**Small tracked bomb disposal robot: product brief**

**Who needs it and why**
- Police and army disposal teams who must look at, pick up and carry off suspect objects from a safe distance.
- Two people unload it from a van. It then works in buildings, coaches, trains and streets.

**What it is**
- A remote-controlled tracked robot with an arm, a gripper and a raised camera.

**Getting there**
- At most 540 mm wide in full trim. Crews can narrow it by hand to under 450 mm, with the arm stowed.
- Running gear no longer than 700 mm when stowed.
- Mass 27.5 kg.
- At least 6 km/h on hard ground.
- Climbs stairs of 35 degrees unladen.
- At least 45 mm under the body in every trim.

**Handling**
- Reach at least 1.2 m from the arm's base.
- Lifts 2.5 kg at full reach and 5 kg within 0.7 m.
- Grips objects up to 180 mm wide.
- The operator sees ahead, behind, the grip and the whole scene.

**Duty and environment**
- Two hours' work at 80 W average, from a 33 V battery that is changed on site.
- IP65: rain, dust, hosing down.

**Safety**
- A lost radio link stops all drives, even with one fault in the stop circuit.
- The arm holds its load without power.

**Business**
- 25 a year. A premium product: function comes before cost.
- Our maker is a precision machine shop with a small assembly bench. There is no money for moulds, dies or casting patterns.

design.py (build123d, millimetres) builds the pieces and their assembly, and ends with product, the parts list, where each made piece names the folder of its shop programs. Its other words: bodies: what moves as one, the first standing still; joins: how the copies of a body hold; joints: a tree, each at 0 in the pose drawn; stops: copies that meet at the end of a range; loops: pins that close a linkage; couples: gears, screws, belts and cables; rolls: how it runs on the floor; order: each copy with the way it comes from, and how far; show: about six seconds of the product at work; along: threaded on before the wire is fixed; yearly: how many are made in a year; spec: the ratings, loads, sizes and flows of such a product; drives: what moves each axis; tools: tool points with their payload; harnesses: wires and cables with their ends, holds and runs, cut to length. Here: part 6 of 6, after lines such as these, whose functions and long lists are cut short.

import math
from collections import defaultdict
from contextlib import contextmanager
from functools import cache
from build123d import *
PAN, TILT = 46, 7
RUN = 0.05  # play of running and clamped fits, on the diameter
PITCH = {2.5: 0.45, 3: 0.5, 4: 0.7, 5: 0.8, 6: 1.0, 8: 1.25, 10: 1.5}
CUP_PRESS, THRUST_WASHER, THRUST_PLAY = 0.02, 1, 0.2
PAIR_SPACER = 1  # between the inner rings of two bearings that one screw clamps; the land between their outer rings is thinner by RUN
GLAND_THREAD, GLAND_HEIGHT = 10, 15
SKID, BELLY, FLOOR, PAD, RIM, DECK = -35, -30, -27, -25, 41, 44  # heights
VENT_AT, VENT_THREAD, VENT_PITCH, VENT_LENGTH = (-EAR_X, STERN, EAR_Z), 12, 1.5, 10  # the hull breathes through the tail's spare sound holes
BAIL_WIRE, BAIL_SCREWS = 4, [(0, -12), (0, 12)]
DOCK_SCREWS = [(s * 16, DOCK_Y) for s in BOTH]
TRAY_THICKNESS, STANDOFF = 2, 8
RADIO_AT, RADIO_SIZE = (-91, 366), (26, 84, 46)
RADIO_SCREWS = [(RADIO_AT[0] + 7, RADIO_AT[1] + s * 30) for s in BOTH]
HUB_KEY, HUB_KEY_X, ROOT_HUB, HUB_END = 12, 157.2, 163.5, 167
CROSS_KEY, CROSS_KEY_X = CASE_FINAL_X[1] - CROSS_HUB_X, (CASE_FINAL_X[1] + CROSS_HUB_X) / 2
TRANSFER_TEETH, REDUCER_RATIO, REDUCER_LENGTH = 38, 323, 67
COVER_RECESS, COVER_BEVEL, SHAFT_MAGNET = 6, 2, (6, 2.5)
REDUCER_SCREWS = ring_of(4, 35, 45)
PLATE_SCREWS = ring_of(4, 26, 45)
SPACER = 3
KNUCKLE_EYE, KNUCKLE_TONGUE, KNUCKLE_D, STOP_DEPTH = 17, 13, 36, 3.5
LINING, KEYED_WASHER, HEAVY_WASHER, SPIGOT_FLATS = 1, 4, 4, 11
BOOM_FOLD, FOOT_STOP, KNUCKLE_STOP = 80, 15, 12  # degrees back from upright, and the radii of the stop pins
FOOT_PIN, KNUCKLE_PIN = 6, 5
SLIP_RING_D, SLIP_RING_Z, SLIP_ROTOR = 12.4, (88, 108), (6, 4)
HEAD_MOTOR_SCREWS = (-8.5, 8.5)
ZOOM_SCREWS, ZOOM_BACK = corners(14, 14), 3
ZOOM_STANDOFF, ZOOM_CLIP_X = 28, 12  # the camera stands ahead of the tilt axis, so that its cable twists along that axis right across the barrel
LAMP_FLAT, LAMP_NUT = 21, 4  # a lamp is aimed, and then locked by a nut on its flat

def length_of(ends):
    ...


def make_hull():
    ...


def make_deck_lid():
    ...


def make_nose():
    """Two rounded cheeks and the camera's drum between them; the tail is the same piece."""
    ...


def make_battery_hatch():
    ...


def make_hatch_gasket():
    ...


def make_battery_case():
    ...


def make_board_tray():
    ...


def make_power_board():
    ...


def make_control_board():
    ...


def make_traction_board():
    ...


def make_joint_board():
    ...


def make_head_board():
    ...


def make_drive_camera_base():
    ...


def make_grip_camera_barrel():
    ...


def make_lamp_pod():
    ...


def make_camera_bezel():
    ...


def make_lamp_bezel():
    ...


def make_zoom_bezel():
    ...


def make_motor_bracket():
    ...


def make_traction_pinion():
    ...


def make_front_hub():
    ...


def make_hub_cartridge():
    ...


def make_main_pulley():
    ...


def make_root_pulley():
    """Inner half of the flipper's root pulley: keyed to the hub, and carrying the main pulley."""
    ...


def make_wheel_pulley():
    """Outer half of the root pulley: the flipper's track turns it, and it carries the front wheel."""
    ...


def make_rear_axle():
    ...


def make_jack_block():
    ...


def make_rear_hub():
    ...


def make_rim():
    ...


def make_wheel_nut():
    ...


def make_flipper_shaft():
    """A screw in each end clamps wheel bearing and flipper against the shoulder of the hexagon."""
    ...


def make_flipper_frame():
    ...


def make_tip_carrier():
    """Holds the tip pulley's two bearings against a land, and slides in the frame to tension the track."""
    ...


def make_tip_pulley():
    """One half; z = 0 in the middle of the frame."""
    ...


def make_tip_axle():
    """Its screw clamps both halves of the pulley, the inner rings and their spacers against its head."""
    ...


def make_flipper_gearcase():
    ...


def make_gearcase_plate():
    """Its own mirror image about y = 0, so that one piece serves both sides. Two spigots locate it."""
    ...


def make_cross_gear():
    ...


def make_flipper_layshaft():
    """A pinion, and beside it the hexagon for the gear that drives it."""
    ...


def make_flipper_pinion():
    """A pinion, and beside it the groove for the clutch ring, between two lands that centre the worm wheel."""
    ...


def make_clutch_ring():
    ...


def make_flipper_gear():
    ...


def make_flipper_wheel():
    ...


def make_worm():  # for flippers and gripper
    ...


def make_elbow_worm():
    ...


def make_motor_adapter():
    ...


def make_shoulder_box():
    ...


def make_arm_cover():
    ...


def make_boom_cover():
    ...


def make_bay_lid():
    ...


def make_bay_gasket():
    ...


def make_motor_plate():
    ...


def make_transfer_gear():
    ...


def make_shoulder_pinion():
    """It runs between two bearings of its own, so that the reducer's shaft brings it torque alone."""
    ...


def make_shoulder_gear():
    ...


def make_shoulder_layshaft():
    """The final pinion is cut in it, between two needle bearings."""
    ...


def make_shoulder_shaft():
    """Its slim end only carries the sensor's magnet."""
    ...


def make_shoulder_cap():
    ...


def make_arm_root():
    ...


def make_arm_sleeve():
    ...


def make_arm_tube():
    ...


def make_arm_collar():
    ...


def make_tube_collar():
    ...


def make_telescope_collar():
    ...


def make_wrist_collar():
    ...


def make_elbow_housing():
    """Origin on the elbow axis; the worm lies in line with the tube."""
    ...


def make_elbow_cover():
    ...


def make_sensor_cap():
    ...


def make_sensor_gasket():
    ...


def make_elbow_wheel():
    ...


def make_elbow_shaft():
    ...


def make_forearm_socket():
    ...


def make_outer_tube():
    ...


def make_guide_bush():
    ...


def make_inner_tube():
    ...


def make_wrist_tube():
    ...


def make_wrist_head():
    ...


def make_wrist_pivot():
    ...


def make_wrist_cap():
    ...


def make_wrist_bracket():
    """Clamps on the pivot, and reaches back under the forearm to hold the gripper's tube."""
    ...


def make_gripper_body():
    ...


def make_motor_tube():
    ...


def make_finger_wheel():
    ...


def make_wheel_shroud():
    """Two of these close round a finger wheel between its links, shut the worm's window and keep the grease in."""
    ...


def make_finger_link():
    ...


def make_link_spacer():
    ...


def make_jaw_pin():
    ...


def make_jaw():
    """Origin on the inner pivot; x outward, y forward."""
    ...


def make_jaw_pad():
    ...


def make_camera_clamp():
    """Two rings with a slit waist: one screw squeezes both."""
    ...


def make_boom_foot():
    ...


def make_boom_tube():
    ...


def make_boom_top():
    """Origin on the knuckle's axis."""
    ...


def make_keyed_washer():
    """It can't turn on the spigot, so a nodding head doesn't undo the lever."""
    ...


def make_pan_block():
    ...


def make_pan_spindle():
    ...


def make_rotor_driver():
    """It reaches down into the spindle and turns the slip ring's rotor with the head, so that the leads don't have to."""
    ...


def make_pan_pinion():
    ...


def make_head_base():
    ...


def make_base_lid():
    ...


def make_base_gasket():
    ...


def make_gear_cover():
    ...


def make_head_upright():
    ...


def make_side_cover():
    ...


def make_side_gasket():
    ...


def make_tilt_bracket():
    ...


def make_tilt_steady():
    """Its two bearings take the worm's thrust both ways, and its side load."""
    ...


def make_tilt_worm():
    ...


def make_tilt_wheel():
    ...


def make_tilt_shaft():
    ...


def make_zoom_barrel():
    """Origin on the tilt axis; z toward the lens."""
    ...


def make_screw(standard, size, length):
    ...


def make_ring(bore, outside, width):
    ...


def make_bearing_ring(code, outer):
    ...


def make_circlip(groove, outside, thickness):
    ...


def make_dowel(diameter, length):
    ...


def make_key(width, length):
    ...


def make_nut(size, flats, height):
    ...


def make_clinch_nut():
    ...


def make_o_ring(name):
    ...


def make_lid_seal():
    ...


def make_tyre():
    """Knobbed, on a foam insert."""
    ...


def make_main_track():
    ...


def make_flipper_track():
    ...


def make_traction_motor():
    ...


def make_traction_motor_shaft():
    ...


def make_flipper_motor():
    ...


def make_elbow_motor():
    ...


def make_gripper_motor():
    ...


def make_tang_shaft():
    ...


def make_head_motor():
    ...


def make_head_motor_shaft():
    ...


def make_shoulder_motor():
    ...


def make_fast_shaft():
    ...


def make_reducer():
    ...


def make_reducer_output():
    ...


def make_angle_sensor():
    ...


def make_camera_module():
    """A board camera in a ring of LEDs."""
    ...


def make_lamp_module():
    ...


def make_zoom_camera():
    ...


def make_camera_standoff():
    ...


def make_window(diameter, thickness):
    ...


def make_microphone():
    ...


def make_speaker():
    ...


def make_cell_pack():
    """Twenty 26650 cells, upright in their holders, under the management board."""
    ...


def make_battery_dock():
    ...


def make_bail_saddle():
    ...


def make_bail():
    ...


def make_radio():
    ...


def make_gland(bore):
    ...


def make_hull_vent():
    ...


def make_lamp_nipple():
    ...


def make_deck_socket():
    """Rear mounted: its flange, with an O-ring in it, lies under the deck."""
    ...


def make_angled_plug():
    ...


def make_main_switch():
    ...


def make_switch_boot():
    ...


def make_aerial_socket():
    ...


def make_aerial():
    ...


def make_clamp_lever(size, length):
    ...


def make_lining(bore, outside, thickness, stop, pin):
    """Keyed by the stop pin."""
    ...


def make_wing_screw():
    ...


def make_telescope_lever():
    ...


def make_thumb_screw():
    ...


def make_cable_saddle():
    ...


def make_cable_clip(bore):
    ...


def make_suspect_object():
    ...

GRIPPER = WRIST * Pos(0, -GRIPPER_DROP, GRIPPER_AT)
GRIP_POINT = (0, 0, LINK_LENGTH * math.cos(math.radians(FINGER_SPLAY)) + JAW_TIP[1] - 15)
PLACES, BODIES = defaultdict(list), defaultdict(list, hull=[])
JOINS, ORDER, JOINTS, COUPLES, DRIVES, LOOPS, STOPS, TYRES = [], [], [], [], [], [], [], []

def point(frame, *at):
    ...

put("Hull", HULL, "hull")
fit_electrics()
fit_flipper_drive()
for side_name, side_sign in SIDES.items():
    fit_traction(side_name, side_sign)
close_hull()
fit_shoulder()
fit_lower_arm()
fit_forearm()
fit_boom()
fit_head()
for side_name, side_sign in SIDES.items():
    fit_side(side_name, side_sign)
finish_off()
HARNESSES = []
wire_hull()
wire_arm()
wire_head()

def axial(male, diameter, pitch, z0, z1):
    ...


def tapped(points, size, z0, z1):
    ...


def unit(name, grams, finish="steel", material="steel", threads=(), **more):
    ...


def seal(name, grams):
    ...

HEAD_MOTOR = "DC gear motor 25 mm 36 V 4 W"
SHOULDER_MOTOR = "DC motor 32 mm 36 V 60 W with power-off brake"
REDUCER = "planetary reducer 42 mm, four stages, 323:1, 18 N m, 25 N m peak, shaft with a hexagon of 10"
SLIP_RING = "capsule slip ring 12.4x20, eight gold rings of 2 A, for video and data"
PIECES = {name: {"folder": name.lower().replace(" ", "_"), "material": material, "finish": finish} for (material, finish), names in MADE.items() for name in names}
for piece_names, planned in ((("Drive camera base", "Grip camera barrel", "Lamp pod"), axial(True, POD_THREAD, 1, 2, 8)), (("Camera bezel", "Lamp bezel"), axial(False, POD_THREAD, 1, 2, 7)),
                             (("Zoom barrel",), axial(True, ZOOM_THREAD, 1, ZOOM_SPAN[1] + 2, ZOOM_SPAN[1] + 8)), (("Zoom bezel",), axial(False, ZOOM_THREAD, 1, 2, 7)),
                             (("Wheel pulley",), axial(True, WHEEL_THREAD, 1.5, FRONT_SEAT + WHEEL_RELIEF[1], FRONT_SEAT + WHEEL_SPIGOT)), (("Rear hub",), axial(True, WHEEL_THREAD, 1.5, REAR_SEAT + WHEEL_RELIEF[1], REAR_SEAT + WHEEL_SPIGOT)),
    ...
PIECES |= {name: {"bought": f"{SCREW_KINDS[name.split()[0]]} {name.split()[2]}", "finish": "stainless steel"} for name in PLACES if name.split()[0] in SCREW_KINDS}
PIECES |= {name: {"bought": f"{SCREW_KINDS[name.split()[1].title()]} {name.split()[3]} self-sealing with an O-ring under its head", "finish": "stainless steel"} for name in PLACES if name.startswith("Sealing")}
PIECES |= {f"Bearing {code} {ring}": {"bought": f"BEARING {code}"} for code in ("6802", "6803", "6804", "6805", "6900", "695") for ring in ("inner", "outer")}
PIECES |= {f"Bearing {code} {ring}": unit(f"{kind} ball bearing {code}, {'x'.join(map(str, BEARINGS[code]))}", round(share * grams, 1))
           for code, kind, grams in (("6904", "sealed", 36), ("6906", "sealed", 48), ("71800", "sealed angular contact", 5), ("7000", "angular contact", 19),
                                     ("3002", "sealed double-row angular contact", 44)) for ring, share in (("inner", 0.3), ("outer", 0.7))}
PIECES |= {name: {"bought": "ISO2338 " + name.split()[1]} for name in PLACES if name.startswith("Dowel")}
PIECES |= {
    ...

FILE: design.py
    **{f"{axis} motor": unit(f"{HEAD_MOTOR}, {ratio}:1", 85, threads=tapped([(0, y) for y in HEAD_MOTOR_SCREWS], 3, 0, -6)) for axis, ratio in (("Pan", 320), ("Tilt", 18))},
    **{f"{axis} motor shaft": unit(f"{HEAD_MOTOR}, {ratio}:1", 2.5) for axis, ratio in (("Pan", 320), ("Tilt", 18))},
    "Shoulder motor": unit(SHOULDER_MOTOR, 270, "black paint", threads=tapped(PLATE_SCREWS, 3, 0, -6)),
    "Shoulder motor shaft": unit(SHOULDER_MOTOR, 3),
    "Reducer": unit(REDUCER, 420, threads=tapped(REDUCER_SCREWS, 3, 0, -8) + tapped(PLATE_SCREWS, 3, -REDUCER_LENGTH, 6 - REDUCER_LENGTH)),
    "Reducer output": unit(REDUCER, 70),
    "Reducer input": unit(REDUCER, 3),
    "Magnet ring": unit("encoder magnet ring 17x22x3", 3, "dark grey plastic", "ferrite"),
    "Angle sensor": unit("absolute magnetic angle sensor, off-axis, 3.3 V, I2C", 2, "black plastic", "plastic"),
    "Camera module": unit("colour camera 12 V 2 W with LED ring and heater", 18, "#566a86 plastic", "plastic"),
    "Lamp module": unit("white LED lamp module 12 to 36 V 3 W with driver and reflector", 20, "chrome", "aluminium"),
    "Zoom camera": unit("block camera, 22x optical zoom, 12 V 4 W", 220, "#6b6470 plastic", "plastic", tapped(ZOOM_SCREWS, 3, 0, 7)),
    "Pod window": unit("toughened glass disc 36x2", 5, "clear", "glass"),
    "Zoom window": unit("toughened glass disc 78x3", 36, "clear", "glass"),
    "Microphone": unit("waterproof electret microphone", 2, "black plastic", "plastic"),
    "Speaker": unit("waterproof speaker 8 ohm 1 W", 8, "black plastic", "plastic"),
    "Hull vent": unit("screw-in membrane vent M12x1.5 with its O-ring, 450 ml/min at 70 mbar, IP68", 2, "black plastic", "PA6", [axial(True, VENT_THREAD, VENT_PITCH, 0, -VENT_LENGTH)]),
    "Cell pack": unit("LiFePO4 battery pack 10S2P 33 V 7.6 Ah with protection board and thermistor", 1930, "blue plastic", "plastic"),
    "Battery dock": unit("blind-mate battery connector, 2 blades, 30 A", 10, "black plastic", "PA6-GF30", tapped([(x, 0) for x, _ in DOCK_SCREWS], 3, 0, 7)),
    "Bail saddle": unit("folding bail handle 90 mm", 14, "black paint", "aluminium", tapped(BAIL_SCREWS, 3, 0, 7)),
    "Bail": unit("folding bail handle 90 mm", 21, "blackened steel", "stainless steel 304"),
    "Radio": unit("command transceiver and video transmitter 12 V 8 W, with a fail-safe stop output", 140, "aluminium", "aluminium", tapped([(x - RADIO_AT[0], y - RADIO_AT[1]) for x, y in RADIO_SCREWS], 3, 0, 7)),
    **{name: unit(f"cable gland M10x1.5 for {cable} mm, IP68", 4, "black plastic", "PA6", [axial(True, GLAND_THREAD, 1.5, 0, -5)]) for name, cable in (("Arm gland", "4 to 6"), ("Gland", "3 to 5"), ("Camera gland", "2 to 4"))},
    "Lamp nipple": unit("hexagon double nipple M8x1, hollow", 9, "blackened steel", "steel", [axial(True, 8, 1, 0, -4.5), axial(True, 8, 1, 4, 16)]),
    "Lamp nut": {"bought": "ISO4035 M8x1", "finish": "blackened steel"},
    "Deck socket": unit("rear-mounted panel socket M12 Y-coded, 4 pins of 6 A and 4 for signals, IP67", 12, "nickel", "brass", [axial(True, 12, 1, RIM - DECK, 12)]),
    "Deck socket nut": unit("panel nut M12x1", 2.5, "nickel", "brass", [axial(False, 12, 1, 0, 2.8)]),
    "Angled plug": unit("angled plug M12 Y-coded, 4 pins of 6 A and 4 for signals, IP67", 16, "black plastic", "PA6", [axial(False, 12, 1, 3, 12)]),
    "Main switch": unit("toggle switch 48 V 20 A", 20, "black plastic", "brass", [axial(True, 12, 0.75, 8, RIM - DECK)]),
    "Switch boot": unit("sealing boot with its nut, M12x0.75", 4, "black rubber", "brass", [axial(False, 12, 0.75, 0, 8.5)]),
    "Aerial socket": unit("rear-mounted SMA bulkhead socket, sealed", 4, "brass", "brass", [axial(True, 6.35, 0.706, RIM - DECK, 8)]),
    "Aerial socket nut": unit("panel nut 1/4-36", 0.35, "brass", "brass", [axial(False, 6.35, 0.706, 0, 1.8)]),
    "Aerial": unit("whip aerial, SMA", 10, "black plastic", "plastic", [axial(False, 6.35, 0.706, 2, 8)]),
    "Boom lever": unit("adjustable clamp lever M8x25", 52, "aluminium", "zinc", [axial(True, 8, 1.25, 0, -25)]),
    "Wrist lever": unit("adjustable clamp lever M6x20", 28, "#7c808c paint", "zinc", [axial(True, 6, 1, 0, -20)]),
    "Telescope lever": unit("adjustable clamp lever M4x14", 24, "black paint", "zinc", [axial(True, 4, 0.7, 0, -14)]),
    "Wing screw": unit("wing screw M4x14", 6, "blackened steel", threads=[axial(True, 4, 0.7, 0, -14)]),
    "Thumb screw": unit("knurled thumb screw DIN 653 M4x10", 6, "stainless steel", threads=[axial(True, 4, 0.7, 0, -10)]),
    "Cable saddle": unit("cable saddle for 35 mm tube", 6, "stainless steel"),
    "Cable clip": unit("bonded cable clip, 5.5 mm", 1, "black plastic", "PA6"),
    "Small clip": unit("bonded cable clip, 4 mm", 1, "black plastic", "PA6"),
    "Fine clip": unit("bonded cable clip, 3 mm", 1, "black plastic", "PA6"),
    "Lead bush": seal("sealing bush for a cable of 2.3 to 3 mm, 7x3", 0.2),
    "Tube plug": seal("sealing plug 27x5 for a cable of 3.5 to 4.5 mm", 5),
    "Slip ring": unit(SLIP_RING, 6, "black plastic", "plastic"),
    "Slip ring rotor": unit(SLIP_RING, 0.2, "black plastic", "plastic"),
    "Camera standoff": unit("hexagon standoff, male and female M3, 28 long", 1.9, "aluminium", "aluminium", [axial(False, 3, PITCH[3], 0, 7), axial(True, 3, PITCH[3], ZOOM_STANDOFF, ZOOM_STANDOFF + 6)]),
    "Suspect object": unit("suspect object", 150, "black plastic", "plastic", prop=True),
}


def copies(name, piece):
    return [place * piece for place in PLACES[name]]


if __name__ == "__main__":
    assembly = Compound(children=[
        *copies("Hull", make_hull()),  # Hull
        *copies("Drive camera base", make_drive_camera_base()),  # Drive camera base
        *copies("Camera bezel", make_camera_bezel()),  # Camera bezel
        *copies("Nose", make_nose()),  # Nose
        *copies("Board tray", make_board_tray()),  # Board tray
        *copies("Power board", make_power_board()),  # Power board
        *copies("Control board", make_control_board()),  # Control board
        *copies("Traction board", make_traction_board()),  # Traction board
        *copies("Joint board", make_joint_board()),  # Joint board
        *copies("Flipper gearcase", make_flipper_gearcase()),  # Flipper gearcase
        *copies("Worm", make_worm()),  # Worm
        *copies("Motor adapter", make_motor_adapter()),  # Motor adapter
        *copies("Flipper pinion", make_flipper_pinion()),  # Flipper pinion
        *copies("Cross gear", make_cross_gear()),  # Cross gear
        *copies("Flipper layshaft", make_flipper_layshaft()),  # Flipper layshaft
        *copies("Flipper gear", make_flipper_gear()),  # Flipper gear
        *copies("Gearcase plate", make_gearcase_plate()),  # Gearcase plate
        *copies("Flipper shaft", make_flipper_shaft()),  # Flipper shaft
        *copies("Motor bracket", make_motor_bracket()),  # Motor bracket
        *copies("Traction pinion", make_traction_pinion()),  # Traction pinion
        *copies("Hub cartridge", make_hub_cartridge()),  # Hub cartridge
        *copies("Front hub", make_front_hub()),  # Front hub
        *copies("Deck lid", make_deck_lid()),  # Deck lid
        *copies("Shoulder box", make_shoulder_box()),  # Shoulder box
        *copies("Shoulder pinion", make_shoulder_pinion()),  # Shoulder pinion
        *copies("Motor plate", make_motor_plate()),  # Motor plate
        *copies("Transfer gear", make_transfer_gear()),  # Transfer gear
        *copies("Shoulder layshaft", make_shoulder_layshaft()),  # Shoulder layshaft
        *copies("Shoulder gear", make_shoulder_gear()),  # Shoulder gear
        *copies("Shoulder shaft", make_shoulder_shaft()),  # Shoulder shaft
        *copies("Arm cover", make_arm_cover()),  # Arm cover
        *copies("Boom cover", make_boom_cover()),  # Boom cover
        *copies("Arm root", make_arm_root()),  # Arm root
        *copies("Arm sleeve", make_arm_sleeve()),  # Arm sleeve
        *copies("Shoulder cap", make_shoulder_cap()),  # Shoulder cap
        *copies("Arm collar", make_arm_collar()),  # Arm collar
        *copies("Elbow housing", make_elbow_housing()),  # Elbow housing
        *copies("Elbow shaft", make_elbow_shaft()),  # Elbow shaft
        *copies("Elbow worm", make_elbow_worm()),  # Elbow worm
        *copies("Forearm socket", make_forearm_socket()),  # Forearm socket
        *copies("Outer tube", make_outer_tube()),  # Outer tube
        *copies("Guide bush", make_guide_bush()),  # Guide bush
        *copies("Elbow cover", make_elbow_cover()),  # Elbow cover
        *copies("Sensor gasket", make_sensor_gasket()),  # Sensor gasket
        *copies("Sensor cap", make_sensor_cap()),  # Sensor cap
        *copies("Arm tube", make_arm_tube()),  # Arm tube
        *copies("Tube collar", make_tube_collar()),  # Tube collar
        *copies("Telescope collar", make_telescope_collar()),  # Telescope collar
        *copies("Inner tube", make_inner_tube()),  # Inner tube
        *copies("Wrist tube", make_wrist_tube()),  # Wrist tube
        *copies("Wrist collar", make_wrist_collar()),  # Wrist collar
        *copies("Wrist head", make_wrist_head()),  # Wrist head
        *copies("Wrist pivot", make_wrist_pivot()),  # Wrist pivot
        *copies("Wrist bracket", make_wrist_bracket()),  # Wrist bracket
        *copies("Wrist cap", make_wrist_cap()),  # Wrist cap
        *copies("Motor tube", make_motor_tube()),  # Motor tube
        *copies("Camera clamp", make_camera_clamp()),  # Camera clamp
        *copies("Grip camera barrel", make_grip_camera_barrel()),  # Grip camera barrel
        *copies("Gripper body", make_gripper_body()),  # Gripper body
        *copies("Wheel shroud", make_wheel_shroud()),  # Wheel shroud
        *copies("Finger link", make_finger_link()),  # Finger link
        *copies("Jaw", make_jaw()),  # Jaw
        *copies("Jaw pad", make_jaw_pad()),  # Jaw pad
        *copies("Link spacer", make_link_spacer()),  # Link spacer
        *copies("Jaw pin", make_jaw_pin()),  # Jaw pin
        *copies("Boom foot", make_boom_foot()),  # Boom foot
        *copies("Boom tube", make_boom_tube()),  # Boom tube
        *copies("Boom top", make_boom_top()),  # Boom top
        *copies("Pan block", make_pan_block()),  # Pan block
        *copies("Keyed washer", make_keyed_washer()),  # Keyed washer
        *copies("Head upright", make_head_upright()),  # Head upright
        *copies("Head base", make_head_base()),  # Head base
        *copies("Pan pinion", make_pan_pinion()),  # Pan pinion
        *copies("Pan spindle", make_pan_spindle()),  # Pan spindle
        *copies("Rotor driver", make_rotor_driver()),  # Rotor driver
        *copies("Gear cover", make_gear_cover()),  # Gear cover
        *copies("Tilt bracket", make_tilt_bracket()),  # Tilt bracket
        *copies("Tilt worm", make_tilt_worm()),  # Tilt worm
        *copies("Tilt steady", make_tilt_steady()),  # Tilt steady
        *copies("Zoom barrel", make_zoom_barrel()),  # Zoom barrel
        *copies("Tilt shaft", make_tilt_shaft()),  # Tilt shaft
        *copies("Lamp pod", make_lamp_pod()),  # Lamp pod
        *copies("Lamp bezel", make_lamp_bezel()),  # Lamp bezel
        *copies("Zoom bezel", make_zoom_bezel()),  # Zoom bezel
        *copies("Tilt wheel", make_tilt_wheel()),  # Tilt wheel
        *copies("Head board", make_head_board()),  # Head board
        *copies("Base gasket", make_base_gasket()),  # Base gasket
        *copies("Base lid", make_base_lid()),  # Base lid
        *copies("Side gasket", make_side_gasket()),  # Side gasket
        *copies("Side cover", make_side_cover()),  # Side cover
        *copies("Root pulley", make_root_pulley()),  # Root pulley
        *copies("Main pulley", make_main_pulley()),  # Main pulley
        *copies("Rear axle", make_rear_axle()),  # Rear axle
        *copies("Jack block", make_jack_block()),  # Jack block
        *copies("Rear hub", make_rear_hub()),  # Rear hub
        *copies("Flipper frame", make_flipper_frame()),  # Flipper frame
        *copies("Tip carrier", make_tip_carrier()),  # Tip carrier
        *copies("Tip pulley", make_tip_pulley()),  # Tip pulley
        *copies("Tip axle", make_tip_axle()),  # Tip axle
        *copies("Wheel pulley", make_wheel_pulley()),  # Wheel pulley
        *copies("Bay gasket", make_bay_gasket()),  # Bay gasket
        *copies("Bay lid", make_bay_lid()),  # Bay lid
        *copies("Rim", make_rim()),  # Rim
        *copies("Wheel nut", make_wheel_nut()),  # Wheel nut
        *copies("Hatch gasket", make_hatch_gasket()),  # Hatch gasket
        *copies("Battery case", make_battery_case()),  # Battery case
        *copies("Battery hatch", make_battery_hatch()),  # Battery hatch
        *copies("Camera O-ring", make_o_ring("Camera")),  # Camera O-ring
        *copies("Camera module", make_camera_module()),  # Camera module
        *copies("Bezel O-ring", make_o_ring("Bezel")),  # Bezel O-ring
        *copies("Pod window", make_window(36, 2)),  # Pod window
        *copies("Microphone", make_microphone()),  # Microphone
        *copies("Speaker", make_speaker()),  # Speaker
        *copies("Hull vent", make_hull_vent()),  # Hull vent
        *copies("Standoff", make_ring(3, 4.2, STANDOFF)),  # Standoff
        *copies("Clinch nut", make_clinch_nut()),  # Clinch nut
        *copies("Radio", make_radio()),  # Radio
        *copies("Battery dock", make_battery_dock()),  # Battery dock
        *copies("Flipper wheel", make_flipper_wheel()),  # Flipper wheel
        *copies("Clutch ring", make_clutch_ring()),  # Clutch ring
        *copies("Flipper motor", make_flipper_motor()),  # Flipper motor
        *copies("Flipper motor shaft", make_tang_shaft()),  # Flipper motor shaft
        *copies("Gearcase bush", make_ring(12.01, 14.04, 5)),  # Gearcase bush
        *copies("Key 5x25", make_key(5, CROSS_KEY)),  # Key 5x25
        *copies("Spacer sleeve", make_ring(17.1, 19, 21)),  # Spacer sleeve
        *copies("Magnet ring", make_ring(17 + RUN, 22, 2.9)),  # Magnet ring
        *copies("Angle sensor", make_angle_sensor()),  # Angle sensor
        *copies("Traction motor", make_traction_motor()),  # Traction motor
        *copies("Traction motor shaft", make_traction_motor_shaft()),  # Traction motor shaft
        *copies("Circlip 30", make_circlip(28.6, 35.2, 1.5)),  # Circlip 30
        *copies("Hub seal", make_ring(30, 47, 6)),  # Hub seal
        *copies("Needle bearing HK1712", make_ring(17.03, 23.02, 12)),  # Needle bearing HK1712
        *copies("Hub bush", make_ring(17.05, 19.05, 15)),  # Hub bush
        *copies("Flipper seal", make_ring(17, 23, 3)),  # Flipper seal
        *copies("Key 5x12", make_key(5, HUB_KEY)),  # Key 5x12
        *copies("Cartridge O-ring", make_o_ring("Cartridge")),  # Cartridge O-ring
        *copies("Lid seal", make_lid_seal()),  # Lid seal
        *copies("Deck socket", make_deck_socket()),  # Deck socket
        *copies("Deck socket nut", make_nut(12, 16, 2.8)),  # Deck socket nut
        *copies("Aerial socket", make_aerial_socket()),  # Aerial socket
        *copies("Aerial socket nut", make_nut(6.35, 8, 1.8)),  # Aerial socket nut
        *copies("Main switch", make_main_switch()),  # Main switch
        *copies("Switch boot", make_switch_boot()),  # Switch boot
        *copies("Needle bearing HK1512", make_ring(15.03, 21.02, 12)),  # Needle bearing HK1512
        *copies("Reducer", make_reducer()),  # Reducer
        *copies("Reducer output", make_reducer_output()),  # Reducer output
        *copies("Reducer input", make_fast_shaft()),  # Reducer input
        *copies("Shoulder motor", make_shoulder_motor()),  # Shoulder motor
        *copies("Shoulder motor shaft", make_fast_shaft()),  # Shoulder motor shaft
        *copies("Thrust washer", make_ring(17.1, 30, THRUST_WASHER)),  # Thrust washer
        *copies("Shaft magnet", make_window(*SHAFT_MAGNET)),  # Shaft magnet
        *copies("Needle bearing HK1210", make_ring(12.03, 16.02, 10)),  # Needle bearing HK1210
        *copies("Shoulder seal", make_ring(25, 32, 4)),  # Shoulder seal
        *copies("Shaft sensor", make_angle_sensor()),  # Shaft sensor
        *copies("Board spacer", make_ring(3.2, 6, SPACER)),  # Board spacer
        *copies("Arm gland", make_gland(5.4)),  # Arm gland
        *copies("Gland", make_gland(4.2)),  # Gland
        *copies("Cable clip", make_cable_clip(5.5)),  # Cable clip
        *copies("Elbow seal", make_ring(28, 37, 4)),  # Elbow seal
        *copies("Elbow wheel", make_elbow_wheel()),  # Elbow wheel
        *copies("Elbow motor", make_elbow_motor()),  # Elbow motor
        *copies("Elbow motor shaft", make_tang_shaft()),  # Elbow motor shaft
        *copies("Spacer ring", make_ring(17, 20, 2.5)),  # Spacer ring
        *copies("Circlip 17", make_circlip(16.2, 20, 1)),  # Circlip 17
        *copies("Lead bush", make_ring(2.7, 7, 3)),  # Lead bush
        *copies("Cable saddle", make_cable_saddle()),  # Cable saddle
        *copies("Small clip", make_cable_clip(4.2)),  # Small clip
        *copies("Tube plug", make_ring(3.8, 27, 5)),  # Tube plug
        *copies("Telescope lever", make_telescope_lever()),  # Telescope lever
        *copies("Wing screw", make_wing_screw()),  # Wing screw
        *copies("Wrist lever", make_clamp_lever(6, 20)),  # Wrist lever
        *copies("Camera gland", make_gland(3.3)),  # Camera gland
        *copies("Gripper motor", make_gripper_motor()),  # Gripper motor
        *copies("Gripper motor shaft", make_tang_shaft()),  # Gripper motor shaft
        *copies("Finger wheel", make_finger_wheel()),  # Finger wheel
        *copies("Foot stop pin", make_dowel(FOOT_PIN, 16)),  # Foot stop pin
        *copies("Friction washer", make_lining(16, 42, 2, FOOT_STOP, FOOT_PIN)),  # Friction washer
        *copies("Knuckle stop pin", make_dowel(KNUCKLE_PIN, 12)),  # Knuckle stop pin
        *copies("Knuckle lining", make_lining(14, KNUCKLE_D, LINING, KNUCKLE_STOP, KNUCKLE_PIN)),  # Knuckle lining
        *copies("Washer M8", make_ring(8.4, 16, 1.6)),  # Washer M8
        *copies("Heavy washer M8", make_ring(8.4, 23, HEAVY_WASHER)),  # Heavy washer M8
        *copies("Boom lever", make_clamp_lever(8, 25)),  # Boom lever

        *copies("Pan motor", make_head_motor()),  # Pan motor
        *copies("Pan motor shaft", make_head_motor_shaft()),  # Pan motor shaft
        *copies("Circlip 20", make_circlip(19, 23.8, 1.2)),  # Circlip 20
        *copies("Slip ring", make_dowel(SLIP_RING_D, length_of(SLIP_RING_Z))),  # Slip ring
        *copies("Slip ring rotor", make_dowel(*SLIP_ROTOR)),  # Slip ring rotor
        *copies("Pan seal", make_ring(35 - RUN, 42, 4)),  # Pan seal
        *copies("Tilt seal", make_ring(20, 26, 4)),  # Tilt seal
        *copies("Tilt motor", make_head_motor()),  # Tilt motor
        *copies("Tilt motor shaft", make_head_motor_shaft()),  # Tilt motor shaft
        *copies("Worm spacer", make_ring(5.05, 7, PAIR_SPACER)),  # Worm spacer
        *copies("End washer", make_ring(2.7, 7, 1)),  # End washer
        *copies("Zoom camera", make_zoom_camera()),  # Zoom camera
        *copies("Fine clip", make_cable_clip(3)),  # Fine clip
        *copies("Camera standoff", make_camera_standoff()),  # Camera standoff
        *copies("Lamp nipple", make_lamp_nipple()),  # Lamp nipple
        *copies("Lamp nut", make_nut(8, 13, LAMP_NUT)),  # Lamp nut
        *copies("Lamp module", make_lamp_module()),  # Lamp module
        *copies("Zoom O-ring", make_o_ring("Zoom")),  # Zoom O-ring
        *copies("Elbow O-ring", make_o_ring("Elbow")),  # Elbow O-ring
        *copies("Sleeve O-ring", make_o_ring("Sleeve")),  # Sleeve O-ring
        *copies("Bracket O-ring", make_o_ring("Bracket")),  # Bracket O-ring
        *copies("Socket O-ring", make_o_ring("Socket")),  # Socket O-ring
        *copies("Wrist O-ring", make_o_ring("Wrist")),  # Wrist O-ring
        *copies("Tilt O-ring", make_o_ring("Tilt")),  # Tilt O-ring
        *copies("Zoom window", make_window(78, 3)),  # Zoom window
        *copies("Shim 17", make_ring(17, 20, 1)),  # Shim 17
        *copies("Washer M4", make_ring(4.3, 9, 0.8)),  # Washer M4
        *copies("Circlip 28", make_circlip(26.6, 33, 1.5)),  # Circlip 28
        *copies("Washer M5", make_ring(5.3, 10, 1)),  # Washer M5
        *copies("Nut M4", make_nut(4, 7, 3.2)),  # Nut M4
        *copies("Large washer M6", make_ring(6.4, 18, 1.6)),  # Large washer M6
        *copies("Main track", make_main_track()),  # Main track
        *copies("Flipper track", make_flipper_track()),  # Flipper track
        *copies("Tip spacer", make_ring(10.05, 13, PAIR_SPACER)),  # Tip spacer
        *copies("Shim 15", make_ring(15.05, 20, 1.5)),  # Shim 15
        *copies("Bore circlip 32", make_circlip(28, 33.7, 1.2)),  # Bore circlip 32
        *copies("Tyre", make_tyre()),  # Tyre
        *copies("Nylon screw", make_screw("ISO4026", 4, 6)),  # Nylon screw
        *copies("Aerial", make_aerial()),  # Aerial
        *copies("Angled plug", make_angled_plug()),  # Angled plug
        *copies("Cell pack", make_cell_pack()),  # Cell pack
        *copies("Bail saddle", make_bail_saddle()),  # Bail saddle
        *copies("Bail", make_bail()),  # Bail
        *copies("Thumb screw", make_thumb_screw()),  # Thumb screw
        *copies("Suspect object", make_suspect_object()),  # Suspect object
        *copies("Bearing 3002 inner", make_bearing_ring("3002", False)),  # Bearing 3002 inner
        *copies("Bearing 3002 outer", make_bearing_ring("3002", True)),  # Bearing 3002 outer
        *copies("Bearing 6802 inner", make_bearing_ring("6802", False)),  # Bearing 6802 inner
        *copies("Bearing 6802 outer", make_bearing_ring("6802", True)),  # Bearing 6802 outer
        *copies("Bearing 6803 inner", make_bearing_ring("6803", False)),  # Bearing 6803 inner
        *copies("Bearing 6803 outer", make_bearing_ring("6803", True)),  # Bearing 6803 outer
        *copies("Bearing 6804 inner", make_bearing_ring("6804", False)),  # Bearing 6804 inner
        *copies("Bearing 6804 outer", make_bearing_ring("6804", True)),  # Bearing 6804 outer
        *copies("Bearing 6805 inner", make_bearing_ring("6805", False)),  # Bearing 6805 inner
        *copies("Bearing 6805 outer", make_bearing_ring("6805", True)),  # Bearing 6805 outer
        *copies("Bearing 6900 inner", make_bearing_ring("6900", False)),  # Bearing 6900 inner
        *copies("Bearing 6900 outer", make_bearing_ring("6900", True)),  # Bearing 6900 outer
        *copies("Bearing 6904 inner", make_bearing_ring("6904", False)),  # Bearing 6904 inner
        *copies("Bearing 6904 outer", make_bearing_ring("6904", True)),  # Bearing 6904 outer
        *copies("Bearing 6906 inner", make_bearing_ring("6906", False)),  # Bearing 6906 inner
        *copies("Bearing 6906 outer", make_bearing_ring("6906", True)),  # Bearing 6906 outer
        *copies("Bearing 695 inner", make_bearing_ring("695", False)),  # Bearing 695 inner
        *copies("Bearing 695 outer", make_bearing_ring("695", True)),  # Bearing 695 outer
        *copies("Bearing 7000 inner", make_bearing_ring("7000", False)),  # Bearing 7000 inner
        *copies("Bearing 7000 outer", make_bearing_ring("7000", True)),  # Bearing 7000 outer
        *copies("Bearing 71800 inner", make_bearing_ring("71800", False)),  # Bearing 71800 inner
        *copies("Bearing 71800 outer", make_bearing_ring("71800", True)),  # Bearing 71800 outer
        *copies("Button screw M3x10", make_screw("ISO7380", 3, 10)),  # Button screw M3x10
        *copies("Button screw M3x20", make_screw("ISO7380", 3, 20)),  # Button screw M3x20
        *copies("Button screw M3x6", make_screw("ISO7380", 3, 6)),  # Button screw M3x6
        *copies("Button screw M3x8", make_screw("ISO7380", 3, 8)),  # Button screw M3x8
        *copies("Button screw M4x10", make_screw("ISO7380", 4, 10)),  # Button screw M4x10
        *copies("Button screw M4x12", make_screw("ISO7380", 4, 12)),  # Button screw M4x12
        *copies("Button screw M4x6", make_screw("ISO7380", 4, 6)),  # Button screw M4x6
        *copies("Button screw M4x8", make_screw("ISO7380", 4, 8)),  # Button screw M4x8
        *copies("Button screw M6x12", make_screw("ISO7380", 6, 12)),  # Button screw M6x12
        *copies("Cap screw M2.5x12", make_screw("ISO4762", 2.5, 12)),  # Cap screw M2.5x12
        *copies("Cap screw M2.5x6", make_screw("ISO4762", 2.5, 6)),  # Cap screw M2.5x6
        *copies("Cap screw M2.5x8", make_screw("ISO4762", 2.5, 8)),  # Cap screw M2.5x8
        *copies("Cap screw M3x10", make_screw("ISO4762", 3, 10)),  # Cap screw M3x10
        *copies("Cap screw M3x12", make_screw("ISO4762", 3, 12)),  # Cap screw M3x12
        *copies("Cap screw M3x16", make_screw("ISO4762", 3, 16)),  # Cap screw M3x16
        *copies("Cap screw M4x10", make_screw("ISO4762", 4, 10)),  # Cap screw M4x10
        *copies("Cap screw M4x12", make_screw("ISO4762", 4, 12)),  # Cap screw M4x12
        *copies("Cap screw M4x14", make_screw("ISO4762", 4, 14)),  # Cap screw M4x14
        *copies("Cap screw M5x14", make_screw("ISO4762", 5, 14)),  # Cap screw M5x14
        *copies("Cap screw M5x20", make_screw("ISO4762", 5, 20)),  # Cap screw M5x20
        *copies("Cap screw M6x12", make_screw("ISO4762", 6, 12)),  # Cap screw M6x12
        *copies("Countersunk screw M3x10", make_screw("ISO10642", 3, 10)),  # Countersunk screw M3x10
        *copies("Countersunk screw M3x20", make_screw("ISO10642", 3, 20)),  # Countersunk screw M3x20
        *copies("Countersunk screw M3x8", make_screw("ISO10642", 3, 8)),  # Countersunk screw M3x8
        *copies("Countersunk screw M4x10", make_screw("ISO10642", 4, 10)),  # Countersunk screw M4x10
        *copies("Countersunk screw M4x16", make_screw("ISO10642", 4, 16)),  # Countersunk screw M4x16
        *copies("Countersunk screw M6x16", make_screw("ISO10642", 6, 16)),  # Countersunk screw M6x16
        *copies("Dowel 2.5x6", make_dowel(2.5, 6)),  # Dowel 2.5x6
        *copies("Dowel 4x18", make_dowel(4, 18)),  # Dowel 4x18
        *copies("Dowel 5x12", make_dowel(5, 12)),  # Dowel 5x12
        *copies("Dowel 6x12", make_dowel(6, 12)),  # Dowel 6x12
        *copies("Dowel 6x30", make_dowel(6, 30)),  # Dowel 6x30
        *copies("Dowel 6x8", make_dowel(6, 8)),  # Dowel 6x8
        *copies("Hexagon screw M4x60", make_screw("ISO4017", 4, 60)),  # Hexagon screw M4x60
        *copies("Hexagon screw M8x40", make_screw("ISO4017", 8, 40)),  # Hexagon screw M8x40
        *copies("Sealing button screw M4x6", make_screw("ISO7380", 4, 6)),  # Sealing button screw M4x6
        *copies("Sealing button screw M4x8", make_screw("ISO7380", 4, 8)),  # Sealing button screw M4x8
        *copies("Sealing button screw M4x14", make_screw("ISO7380", 4, 14)),  # Sealing button screw M4x14
        *copies("Sealing button screw M4x16", make_screw("ISO7380", 4, 16)),  # Sealing button screw M4x16
        *copies("Sealing countersunk screw M3x8", make_screw("ISO10642", 3, 8)),  # Sealing countersunk screw M3x8
        *copies("Sealing countersunk screw M3x10", make_screw("ISO10642", 3, 10)),  # Sealing countersunk screw M3x10
        *copies("Sealing countersunk screw M4x10", make_screw("ISO10642", 4, 10)),  # Sealing countersunk screw M4x10
        *copies("Sealing countersunk screw M4x20", make_screw("ISO10642", 4, 20)),  # Sealing countersunk screw M4x20
        *copies("Sealing countersunk screw M5x12", make_screw("ISO10642", 5, 12)),  # Sealing countersunk screw M5x12
        *copies("Set screw M3x4", make_screw("ISO4026", 3, 4)),  # Set screw M3x4
        *copies("Set screw M4x20", make_screw("ISO4026", 4, 20)),  # Set screw M4x20
        *copies("Set screw M4x4", make_screw("ISO4026", 4, 4)),  # Set screw M4x4
        *copies("Set screw M4x6", make_screw("ISO4026", 4, 6)),  # Set screw M4x6
        *copies("Set screw M5x8", make_screw("ISO4026", 5, 8)),  # Set screw M5x8
    ])

product = {
    "name": "Tracked bomb disposal robot",
    "yearly": 25,
    "pieces": PIECES,
    "bodies": dict(BODIES),
    # Threads are set in threadlocker, which also seals those that are tapped through a wall, and gears are packed with grease; neither is listed
    "joins": JOINS,
    "joints": JOINTS,
    "stops": STOPS,
    "loops": LOOPS,
    "couples": COUPLES,
    "drives": DRIVES,
    "rolls": {"along": [0, -1, 0], "wheels": TYRES, "driven_by": "left rear wheel"},  # all four wheels drive, and the two sides steer by their speeds
    "tools": [{"on": "Gripper body-1", "at": point(GRIPPER, *GRIP_POINT), "payload_kg": 2.5}],  # at full reach, standing on its flippers laid forward; with them folded 1.3 kg there, and 5 kg close in
    "harnesses": HARNESSES,
    "order": ORDER,
    "show": [
        {"move": {"left drive": 180, "right drive": 180, "pan": -PAN, "tilt": 20}, "seconds": 1.5},
        {"move": {"shoulder": 35, "elbow": -85, "flippers": 157, "tilt": -20}, "seconds": 2},
        {"move": {"shoulder": 55, "elbow": -52, "tilt": 25, "pan": -PAN - 15}, "seconds": 1.5},
        {"move": {"jaws": 55}, "seconds": 1},
    ],
    "spec": {"grams": 27500, "size": [540, None, None], "volts": 33, "watts": 80, "run_hours": 2, "ip": 65},
}
